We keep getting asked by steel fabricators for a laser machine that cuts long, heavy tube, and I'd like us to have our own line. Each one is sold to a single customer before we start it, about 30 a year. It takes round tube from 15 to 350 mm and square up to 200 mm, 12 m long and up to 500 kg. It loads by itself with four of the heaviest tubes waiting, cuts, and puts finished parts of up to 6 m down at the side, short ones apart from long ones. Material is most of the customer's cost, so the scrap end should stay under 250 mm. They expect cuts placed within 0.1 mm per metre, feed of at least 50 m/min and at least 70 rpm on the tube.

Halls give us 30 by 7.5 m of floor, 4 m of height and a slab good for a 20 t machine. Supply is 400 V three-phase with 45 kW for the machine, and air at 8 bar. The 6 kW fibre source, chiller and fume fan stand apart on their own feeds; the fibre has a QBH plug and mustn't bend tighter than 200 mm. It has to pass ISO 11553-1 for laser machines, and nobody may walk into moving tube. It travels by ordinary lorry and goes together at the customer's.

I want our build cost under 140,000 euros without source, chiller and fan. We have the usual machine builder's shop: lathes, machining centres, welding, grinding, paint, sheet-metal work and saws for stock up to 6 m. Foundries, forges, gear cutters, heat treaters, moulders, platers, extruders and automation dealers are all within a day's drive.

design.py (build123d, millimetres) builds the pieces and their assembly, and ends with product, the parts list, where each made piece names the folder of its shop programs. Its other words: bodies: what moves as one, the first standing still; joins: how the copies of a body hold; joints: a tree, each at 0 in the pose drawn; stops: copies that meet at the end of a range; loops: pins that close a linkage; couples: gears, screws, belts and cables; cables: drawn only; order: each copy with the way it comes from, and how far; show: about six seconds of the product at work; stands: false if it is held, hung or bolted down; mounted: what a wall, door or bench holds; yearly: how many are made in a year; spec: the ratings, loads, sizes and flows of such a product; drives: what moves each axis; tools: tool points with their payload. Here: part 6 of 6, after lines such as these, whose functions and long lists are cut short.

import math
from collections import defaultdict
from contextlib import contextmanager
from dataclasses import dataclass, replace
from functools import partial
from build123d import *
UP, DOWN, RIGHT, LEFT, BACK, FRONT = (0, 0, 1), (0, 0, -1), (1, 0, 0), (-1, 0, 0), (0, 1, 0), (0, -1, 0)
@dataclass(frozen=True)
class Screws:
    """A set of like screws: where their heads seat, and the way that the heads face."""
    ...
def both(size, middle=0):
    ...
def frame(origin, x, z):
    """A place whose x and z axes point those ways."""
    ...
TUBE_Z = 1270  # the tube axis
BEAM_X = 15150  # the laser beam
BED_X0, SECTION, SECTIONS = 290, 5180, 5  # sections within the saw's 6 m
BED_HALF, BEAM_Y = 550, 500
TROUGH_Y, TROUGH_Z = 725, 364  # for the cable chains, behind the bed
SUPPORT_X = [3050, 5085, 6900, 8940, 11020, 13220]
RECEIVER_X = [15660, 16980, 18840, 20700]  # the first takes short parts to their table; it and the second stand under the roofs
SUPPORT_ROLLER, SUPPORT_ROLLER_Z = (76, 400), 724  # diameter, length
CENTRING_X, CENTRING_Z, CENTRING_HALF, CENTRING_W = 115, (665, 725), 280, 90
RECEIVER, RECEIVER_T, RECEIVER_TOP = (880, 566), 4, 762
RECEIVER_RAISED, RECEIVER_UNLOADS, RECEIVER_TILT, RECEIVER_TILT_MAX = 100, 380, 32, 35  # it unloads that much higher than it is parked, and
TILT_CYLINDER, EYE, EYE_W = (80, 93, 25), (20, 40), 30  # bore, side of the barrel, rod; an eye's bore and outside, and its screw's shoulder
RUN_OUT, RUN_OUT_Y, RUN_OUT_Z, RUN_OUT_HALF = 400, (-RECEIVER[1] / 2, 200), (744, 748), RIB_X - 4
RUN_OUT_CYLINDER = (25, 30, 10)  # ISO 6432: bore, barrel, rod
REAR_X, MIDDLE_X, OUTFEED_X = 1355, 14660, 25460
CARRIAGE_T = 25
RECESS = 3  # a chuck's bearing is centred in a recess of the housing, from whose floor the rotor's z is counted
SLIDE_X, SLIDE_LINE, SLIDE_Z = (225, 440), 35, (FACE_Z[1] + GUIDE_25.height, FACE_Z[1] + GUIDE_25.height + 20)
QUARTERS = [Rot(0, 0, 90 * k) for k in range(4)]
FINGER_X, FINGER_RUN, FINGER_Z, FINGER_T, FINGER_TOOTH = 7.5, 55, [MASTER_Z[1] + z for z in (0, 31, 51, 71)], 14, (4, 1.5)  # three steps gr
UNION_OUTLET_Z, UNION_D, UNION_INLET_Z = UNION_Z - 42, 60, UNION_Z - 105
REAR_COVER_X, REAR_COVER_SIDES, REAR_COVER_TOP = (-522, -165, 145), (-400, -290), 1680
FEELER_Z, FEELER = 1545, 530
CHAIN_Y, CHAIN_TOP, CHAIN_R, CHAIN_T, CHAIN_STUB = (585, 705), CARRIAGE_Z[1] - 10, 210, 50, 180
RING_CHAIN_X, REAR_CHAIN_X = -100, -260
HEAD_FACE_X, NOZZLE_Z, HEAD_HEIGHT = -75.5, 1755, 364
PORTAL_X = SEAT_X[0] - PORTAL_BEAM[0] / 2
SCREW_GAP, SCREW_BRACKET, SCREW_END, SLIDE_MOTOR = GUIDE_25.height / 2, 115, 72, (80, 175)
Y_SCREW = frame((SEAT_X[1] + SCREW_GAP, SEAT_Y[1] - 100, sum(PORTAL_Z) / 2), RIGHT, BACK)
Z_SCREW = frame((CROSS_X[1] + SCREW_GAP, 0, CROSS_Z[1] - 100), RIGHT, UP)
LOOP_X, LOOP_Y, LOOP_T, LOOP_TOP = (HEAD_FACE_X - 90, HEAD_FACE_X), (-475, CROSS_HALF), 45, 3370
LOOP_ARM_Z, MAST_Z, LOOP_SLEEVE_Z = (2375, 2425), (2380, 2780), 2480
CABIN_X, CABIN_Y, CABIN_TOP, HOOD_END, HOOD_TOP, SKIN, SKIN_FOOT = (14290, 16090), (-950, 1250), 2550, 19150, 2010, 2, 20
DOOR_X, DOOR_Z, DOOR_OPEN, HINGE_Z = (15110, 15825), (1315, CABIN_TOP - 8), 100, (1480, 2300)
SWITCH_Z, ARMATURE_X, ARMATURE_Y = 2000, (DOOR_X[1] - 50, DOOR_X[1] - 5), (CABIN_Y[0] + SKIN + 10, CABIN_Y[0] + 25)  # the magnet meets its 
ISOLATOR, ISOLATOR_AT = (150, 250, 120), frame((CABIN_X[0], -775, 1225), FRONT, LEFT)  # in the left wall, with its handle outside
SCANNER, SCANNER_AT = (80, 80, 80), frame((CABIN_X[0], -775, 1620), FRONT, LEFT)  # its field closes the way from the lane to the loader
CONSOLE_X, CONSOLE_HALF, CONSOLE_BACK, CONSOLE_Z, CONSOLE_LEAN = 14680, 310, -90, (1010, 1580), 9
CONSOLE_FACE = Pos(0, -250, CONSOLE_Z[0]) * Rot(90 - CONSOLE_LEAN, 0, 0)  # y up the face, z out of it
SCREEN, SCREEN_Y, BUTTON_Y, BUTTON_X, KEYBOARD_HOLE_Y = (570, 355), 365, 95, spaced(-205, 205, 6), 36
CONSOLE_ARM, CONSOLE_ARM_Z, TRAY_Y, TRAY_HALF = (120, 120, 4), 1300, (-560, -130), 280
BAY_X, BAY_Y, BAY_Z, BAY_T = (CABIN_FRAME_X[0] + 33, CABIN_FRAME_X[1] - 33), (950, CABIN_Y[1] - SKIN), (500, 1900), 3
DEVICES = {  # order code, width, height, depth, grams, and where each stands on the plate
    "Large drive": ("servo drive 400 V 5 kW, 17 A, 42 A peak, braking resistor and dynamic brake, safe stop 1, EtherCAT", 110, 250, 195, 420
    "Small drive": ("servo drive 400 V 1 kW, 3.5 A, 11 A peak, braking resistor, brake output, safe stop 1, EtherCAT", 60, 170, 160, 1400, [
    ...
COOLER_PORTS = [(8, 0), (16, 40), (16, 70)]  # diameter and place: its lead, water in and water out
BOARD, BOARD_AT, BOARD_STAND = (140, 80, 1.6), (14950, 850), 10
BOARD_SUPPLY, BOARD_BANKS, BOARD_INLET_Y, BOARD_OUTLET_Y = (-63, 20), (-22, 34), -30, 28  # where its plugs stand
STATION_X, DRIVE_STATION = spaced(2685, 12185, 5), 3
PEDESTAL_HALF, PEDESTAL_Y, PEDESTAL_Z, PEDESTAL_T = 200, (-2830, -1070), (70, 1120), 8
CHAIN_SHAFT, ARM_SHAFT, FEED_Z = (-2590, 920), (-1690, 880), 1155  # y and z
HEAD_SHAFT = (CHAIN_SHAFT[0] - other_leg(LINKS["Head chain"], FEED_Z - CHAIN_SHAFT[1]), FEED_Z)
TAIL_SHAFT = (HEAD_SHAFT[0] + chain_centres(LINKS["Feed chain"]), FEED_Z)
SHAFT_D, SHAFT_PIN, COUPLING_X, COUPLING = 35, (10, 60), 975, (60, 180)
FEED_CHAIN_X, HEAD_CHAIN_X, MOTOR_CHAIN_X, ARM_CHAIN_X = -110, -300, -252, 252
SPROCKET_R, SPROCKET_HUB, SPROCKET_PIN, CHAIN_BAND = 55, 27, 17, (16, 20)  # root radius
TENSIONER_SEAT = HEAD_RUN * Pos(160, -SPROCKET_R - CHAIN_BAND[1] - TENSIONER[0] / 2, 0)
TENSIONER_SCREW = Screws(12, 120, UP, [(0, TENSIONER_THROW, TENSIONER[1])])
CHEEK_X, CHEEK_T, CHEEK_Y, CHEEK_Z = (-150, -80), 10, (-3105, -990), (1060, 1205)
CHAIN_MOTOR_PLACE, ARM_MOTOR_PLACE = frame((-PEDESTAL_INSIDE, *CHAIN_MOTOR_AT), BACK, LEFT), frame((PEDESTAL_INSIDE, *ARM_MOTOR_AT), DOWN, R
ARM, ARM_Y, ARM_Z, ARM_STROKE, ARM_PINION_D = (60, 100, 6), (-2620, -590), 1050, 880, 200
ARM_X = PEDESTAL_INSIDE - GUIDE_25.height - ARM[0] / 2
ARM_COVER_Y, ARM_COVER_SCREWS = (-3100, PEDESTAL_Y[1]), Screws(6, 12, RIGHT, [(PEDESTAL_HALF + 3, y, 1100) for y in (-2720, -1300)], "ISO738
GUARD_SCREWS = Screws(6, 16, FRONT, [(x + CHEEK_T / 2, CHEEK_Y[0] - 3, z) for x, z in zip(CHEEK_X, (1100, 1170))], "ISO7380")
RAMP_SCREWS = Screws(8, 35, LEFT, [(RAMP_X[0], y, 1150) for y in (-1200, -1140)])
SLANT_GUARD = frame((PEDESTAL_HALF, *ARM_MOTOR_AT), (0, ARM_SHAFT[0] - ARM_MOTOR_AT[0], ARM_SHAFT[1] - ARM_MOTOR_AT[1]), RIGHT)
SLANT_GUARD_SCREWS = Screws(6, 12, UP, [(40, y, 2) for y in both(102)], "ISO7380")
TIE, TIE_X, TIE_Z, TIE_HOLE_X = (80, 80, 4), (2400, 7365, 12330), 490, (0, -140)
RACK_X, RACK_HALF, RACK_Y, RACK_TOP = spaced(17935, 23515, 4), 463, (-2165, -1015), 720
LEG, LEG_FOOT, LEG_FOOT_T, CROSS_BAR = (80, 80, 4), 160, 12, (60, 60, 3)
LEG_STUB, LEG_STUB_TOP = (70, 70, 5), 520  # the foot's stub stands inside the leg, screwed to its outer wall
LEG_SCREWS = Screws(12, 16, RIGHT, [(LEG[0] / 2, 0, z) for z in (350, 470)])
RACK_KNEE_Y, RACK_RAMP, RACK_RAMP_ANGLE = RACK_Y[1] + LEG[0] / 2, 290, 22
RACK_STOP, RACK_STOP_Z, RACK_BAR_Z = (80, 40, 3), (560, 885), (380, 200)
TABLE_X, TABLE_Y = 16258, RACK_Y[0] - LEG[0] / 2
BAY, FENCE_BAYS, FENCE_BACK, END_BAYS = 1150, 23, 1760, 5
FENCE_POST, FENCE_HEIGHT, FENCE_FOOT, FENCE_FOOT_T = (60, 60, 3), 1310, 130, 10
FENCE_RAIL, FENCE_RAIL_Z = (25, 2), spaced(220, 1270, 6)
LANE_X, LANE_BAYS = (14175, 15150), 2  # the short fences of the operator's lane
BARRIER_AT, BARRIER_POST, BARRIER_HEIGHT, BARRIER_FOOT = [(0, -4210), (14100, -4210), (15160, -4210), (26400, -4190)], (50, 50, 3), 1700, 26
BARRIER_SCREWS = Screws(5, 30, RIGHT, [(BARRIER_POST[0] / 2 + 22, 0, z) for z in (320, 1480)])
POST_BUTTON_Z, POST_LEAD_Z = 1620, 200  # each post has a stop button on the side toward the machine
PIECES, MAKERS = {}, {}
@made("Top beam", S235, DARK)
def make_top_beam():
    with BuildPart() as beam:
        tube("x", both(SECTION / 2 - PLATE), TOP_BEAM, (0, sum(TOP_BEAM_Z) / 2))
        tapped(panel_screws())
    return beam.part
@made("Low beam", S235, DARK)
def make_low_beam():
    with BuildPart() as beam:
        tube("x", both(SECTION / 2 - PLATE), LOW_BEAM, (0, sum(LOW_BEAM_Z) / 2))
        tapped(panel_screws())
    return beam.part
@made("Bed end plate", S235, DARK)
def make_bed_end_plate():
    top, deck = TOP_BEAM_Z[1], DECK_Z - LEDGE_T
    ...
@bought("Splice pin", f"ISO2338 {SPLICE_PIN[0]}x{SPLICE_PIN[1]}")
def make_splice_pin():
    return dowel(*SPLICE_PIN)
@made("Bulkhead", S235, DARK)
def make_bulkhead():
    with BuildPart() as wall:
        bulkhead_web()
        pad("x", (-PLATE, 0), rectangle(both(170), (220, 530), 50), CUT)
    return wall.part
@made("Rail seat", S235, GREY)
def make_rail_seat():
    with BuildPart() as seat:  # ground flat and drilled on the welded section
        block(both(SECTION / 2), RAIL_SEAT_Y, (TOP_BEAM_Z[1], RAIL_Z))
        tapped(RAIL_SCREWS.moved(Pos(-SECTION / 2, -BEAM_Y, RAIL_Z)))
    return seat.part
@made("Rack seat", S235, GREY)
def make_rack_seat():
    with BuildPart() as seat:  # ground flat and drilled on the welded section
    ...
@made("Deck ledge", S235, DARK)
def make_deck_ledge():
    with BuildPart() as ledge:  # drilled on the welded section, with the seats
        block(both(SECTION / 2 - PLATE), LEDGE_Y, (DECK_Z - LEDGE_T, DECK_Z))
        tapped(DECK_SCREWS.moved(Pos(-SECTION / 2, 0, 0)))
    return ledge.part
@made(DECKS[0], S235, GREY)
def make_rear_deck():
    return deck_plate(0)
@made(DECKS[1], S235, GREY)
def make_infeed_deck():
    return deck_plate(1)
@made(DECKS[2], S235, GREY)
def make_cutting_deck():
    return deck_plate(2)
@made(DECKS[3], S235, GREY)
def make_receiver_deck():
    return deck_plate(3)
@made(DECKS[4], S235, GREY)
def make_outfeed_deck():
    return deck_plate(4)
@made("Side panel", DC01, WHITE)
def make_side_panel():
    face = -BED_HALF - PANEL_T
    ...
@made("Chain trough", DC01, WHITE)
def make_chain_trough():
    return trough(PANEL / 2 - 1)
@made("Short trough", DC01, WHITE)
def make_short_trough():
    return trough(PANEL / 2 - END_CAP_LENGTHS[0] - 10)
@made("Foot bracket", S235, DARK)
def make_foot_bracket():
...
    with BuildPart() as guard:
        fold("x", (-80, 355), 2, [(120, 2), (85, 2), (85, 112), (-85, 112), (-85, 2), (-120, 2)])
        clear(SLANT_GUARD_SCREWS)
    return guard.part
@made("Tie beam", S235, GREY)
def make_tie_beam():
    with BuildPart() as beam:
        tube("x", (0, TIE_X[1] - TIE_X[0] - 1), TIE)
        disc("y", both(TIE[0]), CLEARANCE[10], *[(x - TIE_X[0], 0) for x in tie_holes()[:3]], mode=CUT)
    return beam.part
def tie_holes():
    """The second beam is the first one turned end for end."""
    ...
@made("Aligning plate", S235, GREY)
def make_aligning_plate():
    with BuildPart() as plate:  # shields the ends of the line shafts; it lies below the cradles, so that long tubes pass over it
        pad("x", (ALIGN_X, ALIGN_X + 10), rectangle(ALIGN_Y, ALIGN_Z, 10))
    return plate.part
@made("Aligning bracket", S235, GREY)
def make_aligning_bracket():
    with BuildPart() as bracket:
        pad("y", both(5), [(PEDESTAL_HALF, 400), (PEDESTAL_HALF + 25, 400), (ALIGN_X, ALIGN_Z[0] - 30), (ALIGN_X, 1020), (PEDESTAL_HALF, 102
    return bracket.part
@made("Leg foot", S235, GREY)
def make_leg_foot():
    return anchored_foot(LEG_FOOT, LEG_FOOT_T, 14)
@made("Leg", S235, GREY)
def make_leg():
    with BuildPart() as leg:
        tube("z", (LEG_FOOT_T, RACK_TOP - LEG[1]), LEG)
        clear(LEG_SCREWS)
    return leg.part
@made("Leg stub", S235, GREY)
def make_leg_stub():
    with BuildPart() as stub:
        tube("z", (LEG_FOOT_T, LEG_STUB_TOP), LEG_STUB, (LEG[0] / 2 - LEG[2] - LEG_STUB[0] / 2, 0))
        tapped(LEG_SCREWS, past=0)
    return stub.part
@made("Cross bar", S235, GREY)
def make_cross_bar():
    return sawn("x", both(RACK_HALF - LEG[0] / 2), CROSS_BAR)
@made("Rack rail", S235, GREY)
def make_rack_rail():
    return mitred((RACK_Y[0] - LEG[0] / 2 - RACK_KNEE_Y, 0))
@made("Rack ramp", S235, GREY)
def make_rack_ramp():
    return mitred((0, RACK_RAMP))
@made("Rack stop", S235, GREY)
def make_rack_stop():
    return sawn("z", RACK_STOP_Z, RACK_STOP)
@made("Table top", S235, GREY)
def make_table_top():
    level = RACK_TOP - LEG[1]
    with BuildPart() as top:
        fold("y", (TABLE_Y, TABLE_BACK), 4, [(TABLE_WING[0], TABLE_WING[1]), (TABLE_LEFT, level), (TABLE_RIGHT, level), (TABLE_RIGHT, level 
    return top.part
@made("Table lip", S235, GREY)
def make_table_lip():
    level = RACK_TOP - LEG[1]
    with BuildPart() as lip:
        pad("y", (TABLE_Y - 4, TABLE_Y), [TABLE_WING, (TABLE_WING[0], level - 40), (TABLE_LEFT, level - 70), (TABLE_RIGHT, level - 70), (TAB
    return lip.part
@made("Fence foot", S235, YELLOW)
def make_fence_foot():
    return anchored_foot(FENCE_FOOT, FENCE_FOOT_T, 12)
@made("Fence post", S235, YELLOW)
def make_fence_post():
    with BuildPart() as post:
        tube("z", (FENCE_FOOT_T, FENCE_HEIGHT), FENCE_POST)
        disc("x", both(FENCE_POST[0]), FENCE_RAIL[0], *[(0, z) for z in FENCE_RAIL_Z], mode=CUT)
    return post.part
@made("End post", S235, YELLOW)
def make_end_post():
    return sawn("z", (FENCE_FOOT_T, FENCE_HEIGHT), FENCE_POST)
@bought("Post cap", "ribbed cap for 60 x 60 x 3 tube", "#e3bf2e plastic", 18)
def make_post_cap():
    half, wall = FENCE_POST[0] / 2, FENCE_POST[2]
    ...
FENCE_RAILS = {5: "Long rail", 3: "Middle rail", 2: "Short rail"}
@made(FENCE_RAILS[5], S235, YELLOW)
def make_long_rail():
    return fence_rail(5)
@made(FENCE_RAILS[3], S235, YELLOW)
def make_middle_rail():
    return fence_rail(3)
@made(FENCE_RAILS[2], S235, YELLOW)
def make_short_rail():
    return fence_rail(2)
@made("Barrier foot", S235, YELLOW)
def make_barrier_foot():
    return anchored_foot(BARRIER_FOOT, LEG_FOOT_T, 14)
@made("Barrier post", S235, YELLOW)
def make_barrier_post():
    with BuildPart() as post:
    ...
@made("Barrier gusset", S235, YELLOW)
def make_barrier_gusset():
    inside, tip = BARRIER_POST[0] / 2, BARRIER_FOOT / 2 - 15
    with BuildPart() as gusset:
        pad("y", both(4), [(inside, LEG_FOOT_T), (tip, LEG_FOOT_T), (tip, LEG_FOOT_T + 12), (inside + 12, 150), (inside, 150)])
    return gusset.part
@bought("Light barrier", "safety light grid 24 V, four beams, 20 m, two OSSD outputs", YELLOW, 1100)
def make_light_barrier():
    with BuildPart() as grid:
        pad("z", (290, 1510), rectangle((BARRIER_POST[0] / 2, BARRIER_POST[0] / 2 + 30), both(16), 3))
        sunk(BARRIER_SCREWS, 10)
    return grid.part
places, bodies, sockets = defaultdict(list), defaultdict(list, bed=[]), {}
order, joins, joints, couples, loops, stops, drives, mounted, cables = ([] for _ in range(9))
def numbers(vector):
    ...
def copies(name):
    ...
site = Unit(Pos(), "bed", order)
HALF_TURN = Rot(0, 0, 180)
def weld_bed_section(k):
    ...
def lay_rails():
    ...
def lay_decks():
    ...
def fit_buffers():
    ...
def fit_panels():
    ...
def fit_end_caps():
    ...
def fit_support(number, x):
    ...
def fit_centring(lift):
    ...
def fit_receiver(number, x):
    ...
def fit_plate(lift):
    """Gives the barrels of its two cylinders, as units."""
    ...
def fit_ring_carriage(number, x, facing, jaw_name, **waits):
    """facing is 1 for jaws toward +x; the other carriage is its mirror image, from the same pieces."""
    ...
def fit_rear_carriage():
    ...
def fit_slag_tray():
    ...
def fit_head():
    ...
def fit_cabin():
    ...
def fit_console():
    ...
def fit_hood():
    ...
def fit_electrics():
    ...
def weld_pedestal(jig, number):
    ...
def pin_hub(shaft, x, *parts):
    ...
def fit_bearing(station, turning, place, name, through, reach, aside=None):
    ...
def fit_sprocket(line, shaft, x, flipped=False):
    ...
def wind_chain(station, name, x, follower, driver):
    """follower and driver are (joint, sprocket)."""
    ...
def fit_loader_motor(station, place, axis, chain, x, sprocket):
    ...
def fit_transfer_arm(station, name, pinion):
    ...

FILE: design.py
def build_station(station, number):
    """Builds one station on the bench; gives its lengths of both line shafts."""
    weld_pedestal(station, number)
    name, last = f"station {number + 1}", number == len(STATION_X) - 1
    piece = "Last line shaft" if last else "Line shaft" if number else "First line shaft"
    chains, arms = (station.on(body).at(Pos(0, *at)) for body, at in (("loader chains", CHAIN_SHAFT), ("loader arms", ARM_SHAFT)))
    pinion = arms.put("Arm pinion", Pos(ARM_X, 0, 0), travel=400)
    shafts = [line.put(piece, way=LEFT, travel=1400) for line in (chains, arms)]
    pin_hub(arms, ARM_X - 28, pinion, shafts[1])
    for line, at in zip((chains, arms), (CHAIN_SHAFT, ARM_SHAFT)):
        fit_bearing(station, line.body, shaft_seat(-PEDESTAL_HALF, at, -1), "Flange bearing", PEDESTAL_T, 1300)
        fit_bearing(station, line.body, shaft_seat(PEDESTAL_HALF, at, 1), "Flange bearing", PEDESTAL_T, *((105, (450, 600, 0)) if last else (800,)))
    if number == DRIVE_STATION:
        fit_loader_motor(station, CHAIN_MOTOR_PLACE, chains.body, "Motor chain", MOTOR_CHAIN_X, fit_sprocket(chains, shafts[0], MOTOR_CHAIN_X))
        fit_loader_motor(station, ARM_MOTOR_PLACE, arms.body, "Arm chain", ARM_CHAIN_X, fit_sprocket(arms, shafts[1], ARM_CHAIN_X, True))
        station.put("Slant guard", SLANT_GUARD, RIGHT, 150)
        station.screw(SLANT_GUARD_SCREWS.moved(SLANT_GUARD))
    head = station.joint(name + " head", "hinge", (FEED_CHAIN_X, *HEAD_SHAFT), RIGHT).at(Pos(0, *HEAD_SHAFT))
    feed = head.put("Sprocket", Pos(FEED_CHAIN_X, 0, 0), travel=150)
    spindle = head.put("Head shaft", way=LEFT, travel=320)
    pin_hub(head, FEED_CHAIN_X - SPROCKET_PIN, feed, spindle)
    for x, side in ((CHEEK_X[0], -1), (CHEEK_X[1] + CHEEK_T, 1)):
        fit_bearing(station, head.body, shaft_seat(x, HEAD_SHAFT, side), "Head bearing", CHEEK_T, 200)
    wind_chain(station, "Head chain", HEAD_CHAIN_X, (head.body, fit_sprocket(head, spindle, HEAD_CHAIN_X)), (chains.body, fit_sprocket(chains, shafts[0], HEAD_CHAIN_X)))
    station.put("Chain tensioner", TENSIONER_SEAT, LEFT, 150)
    station.screw(TENSIONER_SCREW.moved(TENSIONER_SEAT))
    tail = station.joint(name + " tail", "hinge", (FEED_CHAIN_X, *TAIL_SHAFT), RIGHT)
    with station.bench(name + " idler", UP, 150) as jig:
        jig.put("Idler axle", frame((CHEEK_X[0] + CHEEK_T, *TAIL_SHAFT), UP, RIGHT))
        idler = jig.on(tail.body).put("Idler sprocket", Pos(FEED_CHAIN_X, *TAIL_SHAFT), RIGHT, 70)
    for screws in IDLER_AXLE_SCREWS:
        station.screw(screws)
    wind_chain(station, "Feed chain", FEED_CHAIN_X, (tail.body, idler), (head.body, feed))
    fit_transfer_arm(station, name + " arm", pinion)
    if not last:
        station.put("Tube ramp", way=LEFT, travel=14, aside=(0, 0, 300))
        station.screw(RAMP_SCREWS)
    station.put("Sprocket guard", way=FRONT, travel=100)
    station.screw(GUARD_SCREWS)
    return shafts


def fit_loader():
    lines = [site.joint("loader chains", "hinge", (STATION_X[0], *CHAIN_SHAFT), RIGHT).at(Pos(0, *CHAIN_SHAFT)),
             site.joint("loader arms", "hinge", (STATION_X[0], *ARM_SHAFT), RIGHT, (-math.degrees(2 * ARM_STROKE / ARM_PINION_D), 0)).at(Pos(0, *ARM_SHAFT))]
    sleeves = []
    for number, x in enumerate(STATION_X):
        with site.at(Pos(x, 0, 0)).bench(f"station {number + 1}", RIGHT, 150) as jig:
            shafts = build_station(jig, number)
        for line, sleeve, shaft in zip(lines, sleeves, shafts):
            pin_hub(line, STATION_X[number - 1] + COUPLING_X + COUPLING[1] / 4, sleeve, shaft)
        sleeves = [line.put("Shaft coupling", Pos(x + COUPLING_X, 0, 0), RIGHT, 120) for line in lines] if x < STATION_X[-1] else []
        for line, sleeve, shaft in zip(lines, sleeves, shafts):
            pin_hub(line, x + COUPLING_X - COUPLING[1] / 4, sleeve, shaft)
    for y, way in zip(PEDESTAL_Y, (FRONT, BACK)):
        middle = y + way[1] * TIE[0] / 2
        site.put_all("Tie beam", [Pos(TIE_X[0], middle, TIE_Z), Pos(TIE_X[2], middle, TIE_Z) * HALF_TURN], way, 100)
        site.screw(Screws(10, 90, way, [(x, y + way[1] * TIE[0], TIE_Z) for x in tie_holes()]))
    stations = [Pos(x, 0, 0) for x in STATION_X]
    site.put_all("Arm cover", stations, UP, 200)
    site.screw(ARM_COVER_SCREWS.moved(*stations))


def weld_legs(jig, ys, bar_zs):
    """Two pairs of legs, each with its cross bars and feet; gives the legs, left and right of each pair."""
    pairs = []
    for y, zs in zip(ys, bar_zs):
        spots = [Pos(x, y, 0) * turn for x, turn in zip(both(RACK_HALF), (HALF_TURN, Pos()))]
        pairs.append(jig.put_all("Leg", spots))
        jig.put_all("Cross bar", [Pos(0, y, z) for z in zs], FRONT, 100, weld=pairs[-1])
        for spot in spots:
            with jig.at(spot).bench(f"foot {len(places['Leg stub']) + 1}", DOWN, LEG_STUB_TOP) as foot:
                mounted.append(foot.put("Leg foot", way=DOWN, travel=50, weld=[foot.put("Leg stub")]))
        jig.screw(LEG_SCREWS.moved(spots[0]))
        jig.screw(LEG_SCREWS.moved(spots[1]))
    return pairs


def fit_racks():
    for k, middle in enumerate(RACK_X):
        with site.at(Pos(middle, 0, 0)).bench(f"rack {k + 1}", FRONT, 1500) as jig:
            pairs = weld_legs(jig, RACK_Y, [[z] for z in RACK_BAR_Z])
            for x, legs in zip(both(RACK_HALF), zip(*pairs)):
                knee = Pos(x, RACK_KNEE_Y, RACK_TOP - LEG[1] / 2)
                jig.put("Rack ramp", knee * Rot(RACK_RAMP_ANGLE, 0, 0), BACK, weld=[jig.put("Rack rail", knee, weld=legs)])
                jig.put("Rack stop", Pos(x, RACK_Y[0] - LEG[0] / 2 - RACK_STOP[1] / 2, 0), FRONT, weld=legs[:1])
    with site.at(Pos(TABLE_X, 0, 0)).bench("table", FRONT, 2000) as jig:
        front, back = weld_legs(jig, RACK_Y, [(RACK_BAR_Z[1], 520), RACK_BAR_Z[1:]])
        lip = jig.put("Table lip", way=FRONT, weld=[jig.put("Table top", weld=front + back)])
        jig.put_all("Rack stop", [Pos(x, TABLE_Y - 4 - RACK_STOP[1] / 2, 0) for x in both(RACK_HALF)], FRONT, weld=[lip])


def stand_posts(unit, name, xs):
    spots = [Pos(x, 0, 0) for x in xs]
    posts = unit.put_all(name, spots, travel=100)
    feet = unit.put_all("Fence foot", spots, FRONT, 150)
    joins.extend([foot, post, "weld"] for foot, post in zip(feet, posts))
    mounted.extend(feet)
    return posts


def run_fence(start, way, runs, first=None):
    """Runs of so many bays each. Rails pass through the posts within a run and butt on those at its ends."""
    line, at = site.at(frame((*start, 0), way, UP)), 0
    ends = [first or stand_posts(line, "End post", [0])[0]]
    for bays in runs:
        posts = stand_posts(line, "Fence post", [at + BAY * k for k in range(1, bays)])
        rails = line.put_all(FENCE_RAILS[bays], [Pos(at, 0, z) for z in FENCE_RAIL_Z], RIGHT, bays * BAY, weld=[ends[-1], *posts])
        at += bays * BAY
        ends += stand_posts(line, "End post", [at])
        joins.extend([rail, ends[-1], "weld"] for rail in rails)
    return ends


def fit_fence():
    corners = run_fence((0, FENCE_BACK), RIGHT, [5, 5, 3, 5, 5])
    for x, corner in ((0, corners[0]), (FENCE_BAYS * BAY, corners[-1])):
        run_fence((x, FENCE_BACK), FRONT, [END_BAYS], corner)
    for x in LANE_X:
        run_fence((x, FENCE_BACK - (END_BAYS - LANE_BAYS) * BAY), FRONT, [LANE_BAYS])
    for name in ("Fence post", "End post"):  # once the welding is done
        caps = site.put_all("Post cap", [place * Pos(0, 0, FENCE_HEIGHT) for place in places[name]], travel=30)
        joins.extend([cap, f"{name}-{k + 1}", "press"] for k, cap in enumerate(caps))
    for k, spot in enumerate(BARRIER_AT):
        with site.at(Pos(spot)).bench(f"light barrier {k + 1}") as jig:
            post = jig.put("Barrier post")
            mounted.append(jig.put("Barrier foot", way=DOWN, weld=[post]))
            jig.put_all("Barrier gusset", QUARTERS, weld=[post, mounted[-1]])
            grid, wall = jig.at(Rot(0, 0, 180 * (k % 2))), BARRIER_POST[1] / 2
            grid.put("Light barrier", way=RIGHT, travel=50)
            grid.screw(BARRIER_SCREWS)
            jig.nuts(16, [(0, wall - BARRIER_POST[2], POST_BUTTON_Z)], FRONT, 2, aside=(0, 0, 150))
            jig.put("Stop button", frame((0, wall, POST_BUTTON_Z), RIGHT, BACK), BACK, 50)


# ---------------------------------------------------------------- Cables and hoses

POWER, SIGNAL, AIR, FIBRE = "black rubber", "#8a8a8e rubber", "#26303c plastic", "#d9c020 rubber"
DROP_Y, LINK_Y, FLOOR_Z, CHAIN_LOW = 1180, 1215, 30, CHAIN_TOP - 2 * CHAIN_R + CHAIN_T / 2  # the planes of the cables that leave the bay, and of those within it


def run(unit, corners, radius=60):
    """The stages of a cable that runs straight from corner to corner on one body."""
    points = [Vector(corner) for corner in corners]
    legs = [b - a for a, b in zip(points, points[1:])]
    stages = [(points[0], legs[0])]
    for point, before, after in zip(points[1:], legs, legs[1:]):
        cut = min(radius, 0.49 * before.length, 0.49 * after.length)
        stages += [(point - before.normalized() * cut, before), (point + after.normalized() * cut, after)]
    return [[unit.body, unit.point(point), unit.way(leg.normalized())] for point, leg in [*stages, (points[-1], legs[-1])]]


def cable(d, finish, *runs):
    cables.append({"d": d, "finish": finish, "through": [stage for stages in runs for stage in stages]})


def drive_outlet(name, k, side=-1):
    """The motor plug in the bottom (side -1) or top of a drive."""
    (x, z), (height, depth) = DEVICES[name][-1][k], DEVICES[name][2:4]
    return x, BAY_Y[0] + depth - 22, z + side * height / 2


def terminal(name, shift=0, k=0, drop=DROP_Y):
    """The first two corners of a cable from the terminals on a device's front, out to the plane in which it runs."""
    (x, z), (height, depth) = DEVICES[name][-1][k], DEVICES[name][2:4]
    return [(x + shift, BAY_Y[0] + BAY_T + depth, z - height / 4), (x + shift, drop, z - height / 4)]


def valve(k):
    """The hose of one of the island's sixteen valves, or its supply (k = 16)."""
    return terminal("Valve island", 20 * k - 160)


def plug(output, unit=site):
    """A gear motor's socket, as that unit sees it."""
    seat, motor = sockets[output]
    return tuple((unit.datum.inverse() * seat.datum * Pos(motor.socket())).position)


def to_carriage(start, slide, chain_x, facing, lane, inside):
    """From the bay into the trough, round the chain's bend, and on along the corners given in the carriage's own sizes."""
    x, y, lane_y = *start[-1][:2], sum(CHAIN_Y) / 2 + lane
    heading = 1 if slide.datum.position.X > x else -1
    entry, under, over = max(x, PORTAL_X + BEAM_X + 150), BAY_Z[0] - 65, 455  # under the bay, over the trough's lip
    fixed = [*start, (x, y, under), *([(entry, y - 200, under)] if entry > x else []), (entry, TROUGH_Y + 100, over), (entry, lane_y, over), (entry + 250 * heading, lane_y, CHAIN_LOW)]
    if slide.body == "X1":  # beside the middle carriage's chain
        fixed[-2:] = [(entry, BED_HALF + 20, over), (CABIN_X[0] - 200, BED_HALF + 20, over), (CABIN_X[0] - 450, lane_y, CHAIN_LOW)]
    fixed.append((fixed[-1][0] + 130 * heading, lane_y, CHAIN_LOW))
    far, high = chain_x - CHAIN_STUB - CHAIN_R + CHAIN_T / 2, CHAIN_TOP - CHAIN_T / 2
    mirror = lambda corners: [(facing * c[0], *c[1:]) for c in corners]
    bend = run(slide, mirror([(chain_x + 30, lane_y, CHAIN_LOW), (far, lane_y, CHAIN_LOW), (far, lane_y, high), (chain_x + 30, lane_y, high)]), 180)
    return run(site, fixed), bend[:-1], run(slide, mirror([(chain_x + 30, lane_y, high), *inside(lane_y, high)]), 50)


def wire_carriages():
    for k, (slide, facing) in enumerate(zip(carriages, (1, 1, -1))):
        travel, spin = ((facing * x, y, z) for x, y, z in (plug(f"X{k + 1} pinion", slide), plug(f"U{k + 1} pinion", slide)))
        way = partial(to_carriage, slide=slide, chain_x=RING_CHAIN_X if k else REAR_CHAIN_X, facing=facing)
        if k:
            rise = lambda x, y, z: [(x, y, z), (x, y, 880)]
            ends = [lambda y, z: [*rise(50, y, z), (travel[0], y, 880), (*travel[:2], 880), travel],
                    lambda y, z: [*rise(50, y, z), (-280, y, 880), (-280, -150, 880), (-230, spin[1], 1000), (-230, *spin[1:]), spin],
                    lambda y, z: [*rise(50, y, z), (-300, y, 880), (-300, 272, 880), (-300, 272, TUBE_Z), (-CARRIAGE_T - 12, 272, TUBE_Z)]]
        else:
            under = lambda x, y, z: [(x, y, z), (x, y, 815), (x, 530, 815), (x, 530, 1000)]  # the cover's far edge
            ends = [lambda y, z: [*under(-140, y, z)[:3], (-140, 530, 900), (*travel[:2], 1000), travel],
                    lambda y, z: [*under(-115, y, z), (-115, 450, 1250), (-115, 150, 1580), (-115, *spin[1:]), spin],
                    lambda y, z: [*under(-90, y, z), (-90, 420, 1310), (UNION_INLET_Z - RECESS, 200, 1310), (UNION_INLET_Z - RECESS, 110, TUBE_Z), (UNION_INLET_Z - RECESS, UNION_D / 2, TUBE_Z)]]
            cable(6, SIGNAL, *way(terminal("Bus coupler", 55), lane=36, inside=lambda y, z: [*under(-65, y, z), (-65, 450, 1250), (-65, 150, 1580), (-65, 0, FEELER_Z), (REAR_COVER_X[2] - 22, 0, FEELER_Z)]))
        for n in (0, 1):
            cable(14, POWER, *way([drive_outlet("Large drive", 2 * k + n)], lane=-30 + 22 * n, inside=ends[n]))
        cable(12, AIR, *way(valve(k), lane=16, inside=ends[2]))


def into_bed(start, y, z):
    """Down to the floor, under the bed's beam, and up to a lane through the bulkheads."""
    x, back = start[-1][:2]
    return [*start, (x, back, FLOOR_Z), (x + 30, y, FLOOR_Z), (x + 30, y, z)]


def wire_lifts():
    for k, lift in enumerate(supports + receivers):
        y, z, socket = 270 + 14 * (k % 4), 340 + 16 * (k // 4), plug(lift.body + " pinion")
        cable(11, POWER, run(site, [*into_bed([drive_outlet("Small drive", k)], y, z), (socket[0], y, z), (socket[0], y, socket[2]), socket]))
    hoses = [(lift, [(CENTRING_X, -200, CENTRING_Z[0] - 100), (CENTRING_X, -200, CENTRING_Z[0])]) for lift in supports[2:]]
    hoses += [(barrel, [(150, 0, 100), (TILT_CYLINDER[1] / 2, 0, 100)]) for barrel in tilt_cylinders]
    hoses += [(barrel, [(-110, -90, -290), (-110, 0, -290), (-RUN_OUT_CYLINDER[1] / 2, 0, -290)]) for barrel in run_out_cylinders]
    for k, (unit, end) in enumerate(hoses):
        y, z, x = -280 - 14 * (k % 4), 345 + 16 * (k // 4), unit.point(end[0])[0] + 60
        cable(10, AIR, run(site, [*into_bed(valve(3 + k), y, z), (x, y, z), (x, y + 110, z)]), run(unit, end))


def wire_loader():
    for k, (axis, side) in enumerate((("loader chains", -1), ("loader arms", 1))):
        start, socket, x, y = drive_outlet("Large drive", 6 + k), plug(axis + " motor"), STATION_X[DRIVE_STATION] + 110 * side, -400 + 25 * k
        cable(12, POWER, run(site, [start, (*start[:2], FLOOR_Z), (start[0], y, FLOOR_Z), (x, y, FLOOR_Z), (x, socket[1], FLOOR_Z), (x, *socket[1:]), socket]))

def wire_head():
    height, socket = 2320, (SLIDE_MOTOR[0] / 2 + 15, 0, SCREW_BRACKET + SLIDE_MOTOR[1] - 40)
    overhead = lambda start, x, y: [*start, (*start[-1][:2], height), (x, start[-1][1] - 130, height), (x, y, height)]
    x, y, z = (Y_SCREW * Pos(socket)).position + (BEAM_X, 0, 0)
    cable(9, POWER, run(site, [*overhead([drive_outlet("Small drive", 10, 1)], x + 100, y), (x + 100, y, z), (x, y, z)]))
    x, y, z = (Z_SCREW * Pos(socket)).position
    cable(9, POWER, run(site, overhead([drive_outlet("Small drive", 11, 1)], BEAM_X + x + 80, 760)), run(cross_slide, [(x + 80, 330, height), (x + 80, 150, height), (x + 80, 150, z), (x + 80, y, z), (x, y, z)]))
    near, far = (sum(leg) / 2 for leg in loop_legs())
    top = NOZZLE_Z + HEAD_HEIGHT
    leads = [(12, FIBRE, [(14600, DROP_Y, 0)], (0, 0, top + 110)), (10, AIR, [(14580, DROP_Y, 0)], (32, -30, top - 45)), (8, SIGNAL, terminal("Bus coupler", 20), (-45, -28, top - 45))]
    for k, (d, finish, start, end) in enumerate(leads):
        x, crown = sum(LOOP_X) / 2 + 23 - 12 * k, LOOP_TOP - LOOP_T / 2
        loop = run(cross_slide, [(x, far, MAST_Z[1]), (x, far, crown), (x, near, crown), (x, near, 2700)], (far - near) / 2)
        cable(d, finish, run(site, overhead(start, BEAM_X + x, 760), 120), run(cross_slide, [(x, 380, height), (x, far, height), (x, far, MAST_Z[1] - 100)], 100), loop[1:-1],
              run(head_slide, [(x, near, LOOP_ARM_Z[0]), (x, near, 2230), (end[0], -260, 2230), (end[0], -200, 2440), (*end[:2], 2440), end], 90))


def wire_controls():
    height, wall = 2400, CABIN_Y[0] + 90
    face = Pos(CONSOLE_X, CABIN_Y[0], 0) * CONSOLE_FACE
    overhead = lambda start, x, y: [*start, (*start[-1][:2], height), (x, BAY_Y[0], height), (x, y, height)]
    for shift, start, end in ((-10, terminal("Bus coupler", -20), (0, 300, -45)), (10, terminal("Safety relay", 10), (BUTTON_X[-1], BUTTON_Y, -35))):
        x, near, last = CONSOLE_X + shift, (face * Pos(end) * Pos(0, 0, -35)).position, (face * Pos(end)).position
        cable(8, SIGNAL, run(site, [*overhead(start, x, wall), (x, wall, CONSOLE_ARM_Z), (x, CABIN_Y[0] + CONSOLE_BACK - 30, CONSOLE_ARM_Z), near, last], 30))
    x, y = DOOR_X[1] + 30, CABIN_Y[0] + SKIN + 30
    cable(5, SIGNAL, run(site, [*overhead(terminal("Safety relay", 25), x, y + 60), (x, y + 60, SWITCH_Z + 150), (x, y, SWITCH_Z + 100), (x, y, SWITCH_Z + 36)]))
    x, y, z = SCANNER_AT.position
    cable(6, SIGNAL, run(site, [*overhead(terminal("Safety relay", -5), x + 120, y), (x + 120, y, z), (x, y, z)]))
    for k, (x, y) in enumerate(BARRIER_AT):
        way = 1 - 2 * (k % 2)
        beside, foot = LANE_X[k - 1] + 80 * way if k in (1, 2) else x + 170 * way, x + 40 * way  # the inner two run along the lane's fences
        ends = [[(foot, y + 140, 40), (foot, y + 11, 170), (foot, y + 11, 290)],
                [(x + 20 * way, y + 150, 40), (x, y + 90, POST_LEAD_Z), (x, y - 16, POST_LEAD_Z), (x, y - 16, POST_BUTTON_Z), (x, y - 10, POST_BUTTON_Z)]]
        for n, end in enumerate(ends):  # light grid and stop button
            start, lane = terminal("Safety relay", 12 * k - 55, drop=DROP_Y - 15 * n), 60 + 15 * k + 7 * n
            cable(5, SIGNAL, run(site, [*start, (*start[-1][:2], 3), (start[-1][0], lane, 3), (beside + 7 * n, lane, 3), (beside + 7 * n, y + 220, 3), *end], 40 - 25 * n))
    panel = site.at(face)
    for k, x in enumerate(BUTTON_X[:-1]):
        cable(4, SIGNAL, run(panel, [(x, BUTTON_Y, -35), (x, BUTTON_Y, -65), (x, 240, -65), (x, 240, -45)], 15))
    keys = [site.body, [CONSOLE_X, CABIN_Y[0] + TRAY_Y[0] + 195, CONSOLE_Z[0] + 6], list(BACK)]
    cable(4, SIGNAL, [keys], run(panel, [(0, KEYBOARD_HOLE_Y, 20), (0, KEYBOARD_HOLE_Y, -80), (50, 260, -80), (50, 260, -45)], 15))


def board_plug(x, y):
    """The first two corners of a cable from a plug of the valve board."""
    top = (on_bay(*BOARD_AT) * Pos(x, y, BOARD_STAND + BOARD[2] + 2)).position
    return [tuple(top), (top.X, LINK_Y, top.Z)]


def wire_supplies():
    """What comes from the floor duct: mains, air, cooling water, and the laser source's interlock and control."""
    x, y, z = (ISOLATOR_AT * Pos(0, -ISOLATOR[1] / 2, -ISOLATOR[2] / 2)).position
    mains = terminal("Main breaker", 45)
    cable(28, POWER, run(site, [(x, y - 25, 0), (x, y - 25, z)]))
    cable(28, POWER, run(site, [(x, y + 25, z), (x, y + 25, FLOOR_Z), (x, BAY_Y[0] + 50, FLOOR_Z), (mains[1][0] - 200, BAY_Y[0] + 50, FLOOR_Z), (*mains[1][:2], FLOOR_Z), *mains[::-1]], 90))
    for d, finish, start in ((16, AIR, valve(16)), *[(d, AIR, terminal("Bay cooler", x)) for d, x in COOLER_PORTS[1:]], (6, SIGNAL, terminal("Safety relay", 55)), (8, SIGNAL, terminal("Bus coupler", 0))):
        cable(d, finish, run(site, [*start, (*start[-1][:2], 0)]))


def wire_bay():
    tap = partial(terminal, drop=LINK_Y)

    def link(d, finish, first, second):
        cable(d, finish, run(site, [*first, *second[::-1]], 3 * d))

    for first, second in ((tap("Main breaker", -10), tap("Contactor", -10)), (tap("Contactor", -22), tap("Contactor", 22, 1)), (tap("Contactor", -22, 1), tap("Branch breakers", 100))):
        link(28, POWER, first, second)
    link(12, POWER, tap("Main breaker", -55), tap("Control breaker", 10))
    link(8, POWER, tap("Control breaker", -10), tap("Power supply", -40))
    rows = {name: sorted(range(len(DEVICES[name][-1])), key=DEVICES[name][-1].__getitem__) for name in ("Large drive", "Small drive")}
    for k in rows["Large drive"]:
        link(12, POWER, tap("Branch breakers", 54 * k - 108), tap("Large drive", 0, k))
    for n in range(3):  # four small drives share a breaker
        group = rows["Small drive"][4 * n:4 * n + 4]
        link(10, POWER, tap("Branch breakers", 54 * n - 270), tap("Small drive", 5, group[0]))
        for left, right in zip(group, group[1:]):
            link(10, POWER, tap("Small drive", 16, left), tap("Small drive", 5, right))
    for name, row in rows.items():  # 24 V, safe stop and bus loop from drive to drive
        for left, right in zip(row, row[1:]):
            link(8, SIGNAL, terminal(name, -6, left, LINK_Y - 15), terminal(name, -16, right, LINK_Y - 15))
    first, last = rows["Small drive"][0], rows["Small drive"][-1]
    for start, end in ((tap("Power supply", 40), tap("Bus coupler", -55)), (tap("Power supply", 25), tap("Safety relay", 45)), (tap("Power supply", 10), tap("Bay cooler")),
                       (tap("Power supply", -5), board_plug(*BOARD_SUPPLY)), (tap("Power supply", -20), tap("Small drive", -6, last)),
                       (tap("Bus coupler", -45), tap("Safety relay", 35)), (tap("Bus coupler", -35), tap("Small drive", -16, first)),
                       (tap("Safety relay", 18), tap("Small drive", -6, first)), (tap("Small drive", 16, last), tap("Large drive", 30, 7)),
                       (tap("Safety relay", 2), tap("Contactor", 30)), (tap("Safety relay", -12), tap("Contactor", 0, 1))):
        link(8, SIGNAL, start, end)
    for k, x in enumerate(BOARD_BANKS):
        link(6, SIGNAL, tap("Bus coupler", 45 - 12 * k), board_plug(x, BOARD_INLET_Y))
        link(6, SIGNAL, board_plug(x, BOARD_OUTLET_Y), tap("Valve island", 150 - 20 * k))


for k in range(SECTIONS):
    weld_bed_section(k)
travel_racks = lay_rails()
supports = [fit_support(k + 1, x) for k, x in enumerate(SUPPORT_X)]
receivers = [fit_receiver(k + 1, x) for k, x in enumerate(RECEIVER_X)]
lay_decks()
fit_slag_tray()
for support in supports[2:]:
    fit_centring(support)
tilt_cylinders, run_out_cylinders = zip(*[fit_plate(receiver) for receiver in receivers])
fit_buffers()
fit_panels()
PLATES_DOWN = {lift.body + tail: -value for lift in receivers for tail, value in (("", RECEIVER_RAISED), (" tilt", RECEIVER_TILT))}
carriages = [fit_rear_carriage(), fit_ring_carriage(2, MIDDLE_X, 1, "Roller jaw", after=PLATES_DOWN), fit_ring_carriage(3, OUTFEED_X, -1, "Gripping jaw", after=PLATES_DOWN)]
fit_end_caps()
cross_slide, head_slide = fit_head()
fit_cabin()
fit_console()
fit_hood()
fit_electrics()
fit_loader()
fit_racks()
fit_fence()
wire_carriages()
wire_lifts()
wire_loader()
wire_head()
wire_controls()
wire_supplies()
wire_bay()

if __name__ == "__main__":
    assembly = Compound(children=[
        *copies("Top beam"),  # Top beam
        *copies("Low beam"),  # Low beam
        *copies("Bed end plate"),  # Bed end plate
        *copies("Splice pin"),  # Splice pin
        *copies("Bulkhead"),  # Bulkhead
        *copies("Rail seat"),  # Rail seat
        *copies("Rack seat"),  # Rack seat
        *copies("Deck ledge"),  # Deck ledge
        *copies("Rear deck"),  # Rear deck
        *copies("Infeed deck"),  # Infeed deck
        *copies("Cutting deck"),  # Cutting deck
        *copies("Receiver deck"),  # Receiver deck
        *copies("Outfeed deck"),  # Outfeed deck
        *copies("Side panel"),  # Side panel
        *copies("Chain trough"),  # Chain trough
        *copies("Short trough"),  # Short trough
        *copies("Foot bracket"),  # Foot bracket
        *copies("Levelling foot"),  # Levelling foot
        *copies("Bed rail"),  # Bed rail
        *copies("Travel rack"),  # Travel rack
        *copies("Rack pin"),  # Rack pin
        *copies("Rear end cap"),  # Rear end cap
        *copies("Outfeed end cap"),  # Outfeed end cap
        *copies("End cap face"),  # End cap face
        *copies("Stop bracket"),  # Stop bracket
        *copies("Buffer"),  # Buffer
        *copies("Lift motor"),  # Lift motor
        *copies("Lift motor shaft"),  # Lift motor shaft
        *copies("Lift bulkhead"),  # Lift bulkhead
        *copies("Support column"),  # Support column
        *copies("Receiver column"),  # Receiver column
        *copies("Eye boss"),  # Eye boss
        *copies("Lift rail"),  # Lift rail
        *copies("Block 25"),  # Block 25
        *copies("Lift rack"),  # Lift rack
        *copies("Lift pinion"),  # Lift pinion
        *copies("Roller fork"),  # Roller fork
        *copies("Support roller"),  # Support roller
        *copies("Support axle"),  # Support axle
        *copies("Roller bearing inner ring"),  # Roller bearing inner ring
        *copies("Roller bearing outer ring"),  # Roller bearing outer ring
        *copies("Centring shelf"),  # Centring shelf
        *copies("Shelf bracket"),  # Shelf bracket
        *copies("Centring slide"),  # Centring slide
        *copies("Centring carriage"),  # Centring carriage
        *copies("Centring post"),  # Centring post
        *copies("Centring cover"),  # Centring cover
        *copies("Hinge bar"),  # Hinge bar
        *copies("Receiving plate"),  # Receiving plate
        *copies("Hinge rib"),  # Hinge rib
        *copies("Tilt yoke"),  # Tilt yoke
        *copies("Cylinder rib"),  # Cylinder rib
        *copies("Hinge screw"),  # Hinge screw
        *copies("Eye screw"),  # Eye screw
        *copies("Tilt cylinder"),  # Tilt cylinder
        *copies("Tilt cylinder rod"),  # Tilt cylinder rod
        *copies("Guide lug"),  # Guide lug
        *copies("Cylinder lug"),  # Cylinder lug
        *copies("Guide bush"),  # Guide bush
        *copies("Guide bar"),  # Guide bar
        *copies("Run-out sheet"),  # Run-out sheet
        *copies("Run-out tie"),  # Run-out tie
        *copies("Run-out cylinder"),  # Run-out cylinder
        *copies("Run-out cylinder rod"),  # Run-out cylinder rod
        *copies("Travel motor"),  # Travel motor
        *copies("Travel motor shaft"),  # Travel motor shaft
        *copies("Chuck motor"),  # Chuck motor
        *copies("Chuck motor shaft"),  # Chuck motor shaft
        *copies("Block 35"),  # Block 35
        *copies("Travel pinion"),  # Travel pinion
        *copies("Striker"),  # Striker
        *copies("Chain bracket"),  # Chain bracket
        *copies("Chain bend"),  # Chain bend
        *copies("Pinion washer"),  # Pinion washer
        *copies("Carriage plate"),  # Carriage plate
        *copies("Chuck housing"),  # Chuck housing
        *copies("Housing gusset"),  # Housing gusset
        *copies("Ring bearing outer ring"),  # Ring bearing outer ring
        *copies("Ring bearing inner ring"),  # Ring bearing inner ring
        *copies("Ring gear"),  # Ring gear
        *copies("Centring ring"),  # Centring ring
        *copies("Ring pinion"),  # Ring pinion
        *copies("Face plate"),  # Face plate
        *copies("Chuck sleeve"),  # Chuck sleeve
        *copies("Ring spacer"),  # Ring spacer
        *copies("Rotor pillar"),  # Rotor pillar
        *copies("Linking ring"),  # Linking ring
        *copies("Linking pinion"),  # Linking pinion
        *copies("Jaw pinion shaft"),  # Jaw pinion shaft
        *copies("Jaw bush"),  # Jaw bush
        *copies("Pinion pin"),  # Pinion pin
        *copies("Jaw cylinder"),  # Jaw cylinder
        *copies("Jaw cylinder rod"),  # Jaw cylinder rod
        *copies("Cylinder rack"),  # Cylinder rack
        *copies("Jaw rail"),  # Jaw rail
        *copies("Jaw slide"),  # Jaw slide
        *copies("Low riser"),  # Low riser
        *copies("High riser"),  # High riser
        *copies("Roller jaw"),  # Roller jaw
        *copies("Gripping jaw"),  # Gripping jaw
        *copies("Jaw roller"),  # Jaw roller
        *copies("Jaw axle"),  # Jaw axle
        *copies("Jaw bearing inner ring"),  # Jaw bearing inner ring
        *copies("Jaw bearing outer ring"),  # Jaw bearing outer ring
        *copies("Air ring"),  # Air ring
        *copies("Air ring rotor"),  # Air ring rotor
        *copies("Chuck shroud"),  # Chuck shroud
        *copies("Drive cover"),  # Drive cover
        *copies("Drive cover cheek"),  # Drive cover cheek
        *copies("Motor cover"),  # Motor cover
        *copies("Motor cover back"),  # Motor cover back
        *copies("Motor cover cheek"),  # Motor cover cheek
        *copies("Front runner"),  # Front runner
        *copies("Back runner"),  # Back runner
        *copies("Rear housing"),  # Rear housing
        *copies("Rear rib"),  # Rear rib
        *copies("Rear bridge"),  # Rear bridge
        *copies("Rear bearing outer ring"),  # Rear bearing outer ring
        *copies("Rear bearing inner ring"),  # Rear bearing inner ring
        *copies("Spindle gear"),  # Spindle gear
        *copies("Spindle pinion"),  # Spindle pinion
        *copies("Nose flange"),  # Nose flange
        *copies("Nose tube"),  # Nose tube
        *copies("Nose plate"),  # Nose plate
        *copies("Draw cylinder"),  # Draw cylinder
        *copies("Draw cylinder rod"),  # Draw cylinder rod
        *copies("Cylinder pillar"),  # Cylinder pillar
        *copies("Short wedge"),  # Short wedge
        *copies("Long wedge"),  # Long wedge
        *copies("Master jaw"),  # Master jaw
        *copies("Jaw tab"),  # Jaw tab
        *copies("Jaw keeper"),  # Jaw keeper
        *copies("Wedge pin"),  # Wedge pin
        *copies("Stepped finger"),  # Stepped finger
        *copies("Union rotor"),  # Union rotor
        *copies("Union stator"),  # Union stator
        *copies("Spindle hood"),  # Spindle hood
        *copies("Motor hood"),  # Motor hood
        *copies("Hood step"),  # Hood step
        *copies("Spindle hood face"),  # Spindle hood face
        *copies("Motor hood back"),  # Motor hood back
        *copies("Tube feeler"),  # Tube feeler
        *copies("Portal foot"),  # Portal foot
        *copies("Portal column"),  # Portal column
        *copies("Portal beam"),  # Portal beam
        *copies("Portal seat"),  # Portal seat
        *copies("Cross slide"),  # Cross slide
        *copies("Head slide"),  # Head slide
        *copies("Y rail"),  # Y rail
        *copies("Z rail"),  # Z rail
        *copies("Y ball screw"),  # Y ball screw
        *copies("Y ball nut"),  # Y ball nut
        *copies("Z ball screw"),  # Z ball screw
        *copies("Z ball nut"),  # Z ball nut
        *copies("Screw bracket"),  # Screw bracket
        *copies("Screw support"),  # Screw support
        *copies("Screw coupling"),  # Screw coupling
        *copies("Slide motor"),  # Slide motor
        *copies("Slide motor shaft"),  # Slide motor shaft
        *copies("Cutting head"),  # Cutting head
        *copies("Lens carrier"),  # Lens carrier
        *copies("Roof chain"),  # Roof chain
        *copies("Roof chain end"),  # Roof chain end
        *copies("Chain arm"),  # Chain arm
        *copies("Chain mast"),  # Chain mast
        *copies("Slag tray"),  # Slag tray
        *copies("Slag tray end"),  # Slag tray end
        *copies("Frame foot"),  # Frame foot
        *copies("Cabin post"),  # Cabin post
        *copies("Hood post"),  # Hood post
        *copies("Hood foot"),  # Hood foot
        *copies("Foot gusset"),  # Foot gusset
        *copies("Cabin beam"),  # Cabin beam
        *copies("Hood beam"),  # Hood beam
        *copies("Roof joist"),  # Roof joist
        *copies("Hood brace"),  # Hood brace
        *copies("Door sill"),  # Door sill
        *copies("Door jamb"),  # Door jamb
        *copies("Cabin roof"),  # Cabin roof
        *copies("Roof collar"),  # Roof collar
        *copies("Cabin side"),  # Cabin side
        *copies("Cabin step"),  # Cabin step
        *copies("Cabin front"),  # Cabin front
        *copies("Cabin strip"),  # Cabin strip
        *copies("Cabin back"),  # Cabin back
        *copies("Fume spigot"),  # Fume spigot
        *copies("Cabin door"),  # Cabin door
        *copies("Window"),  # Window
        *copies("Hinge pin half"),  # Hinge pin half
        *copies("Hinge eye half"),  # Hinge eye half
        *copies("Door switch"),  # Door switch
        *copies("Door armature"),  # Door armature
        *copies("Armature pad"),  # Armature pad
        *copies("Drop flap"),  # Drop flap
        *copies("Hood panel"),  # Hood panel
        *copies("Hood back"),  # Hood back
        *copies("Hood lining"),  # Hood lining
        *copies("Cabin lining"),  # Cabin lining
        *copies("Hood end"),  # Hood end
        *copies("Hood ledge"),  # Hood ledge
        *copies("Ledge end"),  # Ledge end
        *copies("Front curtain"),  # Front curtain
        *copies("End curtain"),  # End curtain
        *copies("Short curtain"),  # Short curtain
        *copies("Console arm"),  # Console arm
        *copies("Console back"),  # Console back
        *copies("Console front"),  # Console front
        *copies("Console cheek"),  # Console cheek
        *copies("Keyboard tray"),  # Keyboard tray
        *copies("Keyboard"),  # Keyboard
        *copies("Panel PC"),  # Panel PC
        *copies("Push button"),  # Push button
        *copies("Stop button"),  # Stop button
        *copies("Cable gland"),  # Cable gland
        *copies("Large drive"),  # Large drive
        *copies("Small drive"),  # Small drive
        *copies("Main breaker"),  # Main breaker
        *copies("Contactor"),  # Contactor
        *copies("Branch breakers"),  # Branch breakers
        *copies("Control breaker"),  # Control breaker
        *copies("Power supply"),  # Power supply
        *copies("Safety relay"),  # Safety relay
        *copies("Bus coupler"),  # Bus coupler
        *copies("Valve island"),  # Valve island
        *copies("Bay cooler"),  # Bay cooler
        *copies("Drive bay"),  # Drive bay
        *copies("Bay end"),  # Bay end
        *copies("Floor seal"),  # Floor seal
        *copies("Top seal"),  # Top seal
        *copies("Bay cover"),  # Bay cover
        *copies("Main switch"),  # Main switch
        *copies("Switch handle"),  # Switch handle
        *copies("Lane scanner"),  # Lane scanner
        *copies("Valve board"),  # Valve board
        *copies("Board spacer"),  # Board spacer
        *copies("Loader motor"),  # Loader motor
        *copies("Loader motor shaft"),  # Loader motor shaft
        *copies("Pedestal wall"),  # Pedestal wall
        *copies("Upper wall"),  # Upper wall
        *copies("Chain motor wall"),  # Chain motor wall
        *copies("Arm motor wall"),  # Arm motor wall
        *copies("Pedestal front"),  # Pedestal front
        *copies("Closed front"),  # Closed front
        *copies("Pedestal back"),  # Pedestal back
        *copies("Back stub"),  # Back stub
        *copies("Pedestal foot"),  # Pedestal foot
        *copies("Chain cheek"),  # Chain cheek
        *copies("Chain track"),  # Chain track
        *copies("Chain roof"),  # Chain roof
        *copies("Flange bearing"),  # Flange bearing
        *copies("Head bearing"),  # Head bearing
        *copies("Flange bearing insert"),  # Flange bearing insert
        *copies("First line shaft"),  # First line shaft
        *copies("Line shaft"),  # Line shaft
        *copies("Last line shaft"),  # Last line shaft
        *copies("Head shaft"),  # Head shaft
        *copies("Shaft coupling"),  # Shaft coupling
        *copies("Shaft pin"),  # Shaft pin
        *copies("Sprocket"),  # Sprocket
        *copies("Motor sprocket"),  # Motor sprocket
        *copies("Idler sprocket"),  # Idler sprocket
        *copies("Idler axle"),  # Idler axle
        *copies("Head chain"),  # Head chain
        *copies("Motor chain"),  # Motor chain
        *copies("Arm chain"),  # Arm chain
        *copies("Chain tensioner"),  # Chain tensioner
        *copies("Feed chain"),  # Feed chain
        *copies("Transfer arm"),  # Transfer arm
        *copies("Arm cradle"),  # Arm cradle
        *copies("Guide pad"),  # Guide pad
        *copies("Chain catcher"),  # Chain catcher
        *copies("Arm rail"),  # Arm rail
        *copies("Arm rack"),  # Arm rack
        *copies("Arm pinion"),  # Arm pinion
        *copies("Arm cover"),  # Arm cover
        *copies("Sprocket guard"),  # Sprocket guard
        *copies("Tube ramp"),  # Tube ramp
        *copies("Slant guard"),  # Slant guard
        *copies("Tie beam"),  # Tie beam
        *copies("Aligning plate"),  # Aligning plate
        *copies("Aligning bracket"),  # Aligning bracket
        *copies("Leg foot"),  # Leg foot
        *copies("Leg"),  # Leg
        *copies("Leg stub"),  # Leg stub
        *copies("Cross bar"),  # Cross bar
        *copies("Rack rail"),  # Rack rail
        *copies("Rack ramp"),  # Rack ramp
        *copies("Rack stop"),  # Rack stop
        *copies("Table top"),  # Table top
        *copies("Table lip"),  # Table lip
        *copies("Fence foot"),  # Fence foot
        *copies("Fence post"),  # Fence post
        *copies("End post"),  # End post
        *copies("Post cap"),  # Post cap
        *copies("Long rail"),  # Long rail
        *copies("Middle rail"),  # Middle rail
        *copies("Short rail"),  # Short rail
        *copies("Barrier foot"),  # Barrier foot
        *copies("Barrier post"),  # Barrier post
        *copies("Barrier gusset"),  # Barrier gusset
        *copies("Light barrier"),  # Light barrier
        *copies("Button screw M5x10"),  # Button screw M5x10
        *copies("Button screw M6x12"),  # Button screw M6x12
        *copies("Button screw M6x16"),  # Button screw M6x16
        *copies("Nut M6"),  # Nut M6
        *copies("Nut M16"),  # Nut M16
        *copies("Nut M24"),  # Nut M24
        *copies("Screw M3x16"),  # Screw M3x16
        *copies("Screw M5x8"),  # Screw M5x8
        *copies("Screw M5x10"),  # Screw M5x10
        *copies("Screw M5x16"),  # Screw M5x16
        *copies("Screw M5x20"),  # Screw M5x20
        *copies("Screw M5x30"),  # Screw M5x30
        *copies("Screw M5x45"),  # Screw M5x45
        *copies("Screw M6x12"),  # Screw M6x12
        *copies("Screw M6x16"),  # Screw M6x16
        *copies("Screw M6x20"),  # Screw M6x20
        *copies("Screw M6x25"),  # Screw M6x25
        *copies("Screw M6x30"),  # Screw M6x30
        *copies("Screw M6x35"),  # Screw M6x35
        *copies("Screw M6x40"),  # Screw M6x40
        *copies("Screw M6x60"),  # Screw M6x60
        *copies("Screw M8x12"),  # Screw M8x12
        *copies("Screw M8x16"),  # Screw M8x16
        *copies("Screw M8x20"),  # Screw M8x20
        *copies("Screw M8x25"),  # Screw M8x25
        *copies("Screw M8x30"),  # Screw M8x30
        *copies("Screw M8x35"),  # Screw M8x35
        *copies("Screw M8x45"),  # Screw M8x45
        *copies("Screw M8x60"),  # Screw M8x60
        *copies("Screw M8x65"),  # Screw M8x65
        *copies("Screw M10x20"),  # Screw M10x20
        *copies("Screw M10x25"),  # Screw M10x25
        *copies("Screw M10x35"),  # Screw M10x35
        *copies("Screw M10x40"),  # Screw M10x40
        *copies("Screw M10x50"),  # Screw M10x50
        *copies("Screw M10x90"),  # Screw M10x90
        *copies("Screw M10x140"),  # Screw M10x140
        *copies("Screw M10x200"),  # Screw M10x200
        *copies("Screw M12x16"),  # Screw M12x16
        *copies("Screw M12x25"),  # Screw M12x25
        *copies("Screw M12x30"),  # Screw M12x30
        *copies("Screw M12x45"),  # Screw M12x45
        *copies("Screw M12x70"),  # Screw M12x70
        *copies("Screw M12x120"),  # Screw M12x120
        *copies("Screw M12x170"),  # Screw M12x170
        *copies("Screw M16x60"),  # Screw M16x60
        *copies("Set screw M5x6"),  # Set screw M5x6
        *copies("Set screw M5x8"),  # Set screw M5x8
        *copies("Set screw M6x6"),  # Set screw M6x6
        *copies("Set screw M8x40"),  # Set screw M8x40
    ])

CHUCKS, SUPPORTS = ("U1", "U2", "U3"), [support.body for support in supports]
POSTS, RECEIVERS = [name + " front post" for name in SUPPORTS[2:]], [receiver.body for receiver in receivers]
RUN_OUTS, TILTS = ([name + tail for name in RECEIVERS] for tail in (" run-out", " tilt"))
JAWS = {f"{chuck} jaws {pair}": 25 if chuck == "U1" else 100 for chuck in CHUCKS for pair in "AB"}

product = {
    "name": "Three-chuck fibre laser tube cutting line",
    "yearly": 30,

    "pieces": PIECES,
    "bodies": dict(bodies),
    "joins": joins,
    "joints": joints,
    "couples": couples,
    "loops": loops,
    "stops": stops,
    "drives": drives,
    "tools": [
        {"on": "Cutting head-1", "at": [BEAM_X, 0, NOZZLE_Z], "payload_kg": 2},  # gas, water and the drag of its leads
        {"on": "Nose plate-1", "at": [REAR_X + FINGER_Z[1], 0, TUBE_Z], "payload_kg": 500},
        {"on": "Face plate-1", "at": [MIDDLE_X + SLIDE_Z[1], 0, TUBE_Z], "payload_kg": 500},
        {"on": "Face plate-2", "at": [OUTFEED_X - SLIDE_Z[1], 0, TUBE_Z], "payload_kg": 500},
        *[{"on": f"Roller fork-{k + 1}", "at": [x, 0, SUPPORT_ROLLER_Z], "payload_kg": 170} for k, x in enumerate(SUPPORT_X)],  # the tube lies on three at least
        *[{"on": f"Receiving plate-{k + 1}", "at": numbers((place * Pos(0, 0, RECEIVER_TOP)).position), "payload_kg": 170} for k, place in enumerate(places["Receiving plate"])],
    ],
    "order": order,
    # 400 V 3~, 100 A, in 25 mm2: floor duct, lockable main switch, main breaker, two contactors in series, branch breakers.
    # Each large drive has its own 25 A breaker and 4 mm2 cable; each four small drives share a 16 A breaker and 2.5 mm2.
    # 24 V, 40 A: the power supply is fed ahead of the contactors through the 4 A control breaker, so a stop leaves it on.
    # Its fused outputs feed bus coupler and panel PC, safety relay, valve board, bay cooler, and the drives' logic and brake outputs.
    # Air, 8 bar: floor duct to the valve island; six valves for the chucks (four-core hoses to the union and air rings, and on from their rotors
    # to each cylinder), four for the centring slides, four for the tilt cylinders, and two for the run-outs of short and long parts (twin hoses).
    # X1, U1, X2, U2, X3, U3: large drives 1 to 6, each by one hybrid cable (power and encoder) through the carriage's chain.
    # Loader chains and arms: large drives 7 and 8, hybrid cables with brake cores, under the bed to the fourth pedestal.
    # Supports 1 to 6 and receivers 1 to 4: small drives 1 to 10, hybrid cables with brake cores, through the bulkheads.
    # Y and Z: small drives 11 and 12, hybrid cables with brake cores, over the portal.
    # Head: fibre, and gas and water hose, from the floor duct; focus motor and nozzle sensor from the bus coupler; all by the roof chain.
    # Tube feeler: bus coupler input, by the rear carriage's chain. Valves: bus coupler outputs, through the valve board.
    # Push buttons and keyboard: panel PC, which is the bus master. Laser power and gas: bus coupler, to the floor duct.
    # Five stop buttons, door switch, lane scanner and both light barriers: safety relay. At once it opens the laser's interlock (to the floor duct)
    # and has the drives brake into their resistors; half a second later it removes torque and drops both contactors.
    # If the mains fail, each large drive shorts its motor through its dynamic brake.
    # The laser source, chiller and fume fan stand apart and are left out; the chiller's water also serves the bay cooler.
    "cables": cables,
    "show": [
        {"move": {"loader chains": -360, **PLATES_DOWN}, "seconds": 1},
        {"move": {"loader arms": -math.degrees(2 * ARM_STROKE / ARM_PINION_D)}, "seconds": 1},
        {"move": dict.fromkeys(SUPPORTS, 490), "seconds": 0.7},
        {"move": {"loader arms": 0, **dict.fromkeys(POSTS, 145)}, "seconds": 0.8},
        {"move": {**JAWS, **dict.fromkeys(POSTS + SUPPORTS, 0)}, "seconds": 0.8},
        {"move": {"X1": 11500, "X3": -9560}, "seconds": 2},
        {"move": {"Z": -400, "focus": -6}, "seconds": 0.6},
        {"move": {**dict.fromkeys(CHUCKS, 360), "Y": 60}, "seconds": 1.5},
        {"move": {"Z": 0, "Y": 0, "focus": 0}, "seconds": 0.5},
        {"move": {"X1": 12400, "X2": 900, "X3": -8660}, "seconds": 0.8},
        {"move": {"X1": 0, "X2": 0, "X3": 0, **dict.fromkeys(JAWS, 0)}, "seconds": 2},
        {"move": dict.fromkeys(RECEIVERS, RECEIVER_UNLOADS), "seconds": 0.6},
        {"move": dict.fromkeys(RUN_OUTS, RUN_OUT), "seconds": 0.5},
        {"move": dict.fromkeys(TILTS, 0), "seconds": 0.6},
        {"move": dict.fromkeys(RUN_OUTS, 0), "seconds": 0.5},
        {"move": dict.fromkeys(RECEIVERS, 0), "seconds": 0.5},
    ],
    "spec": {"grams": 16_000_000, "volts": 400, "watts": 45_000},
    "stands": False,
    "mounted": mounted,
}
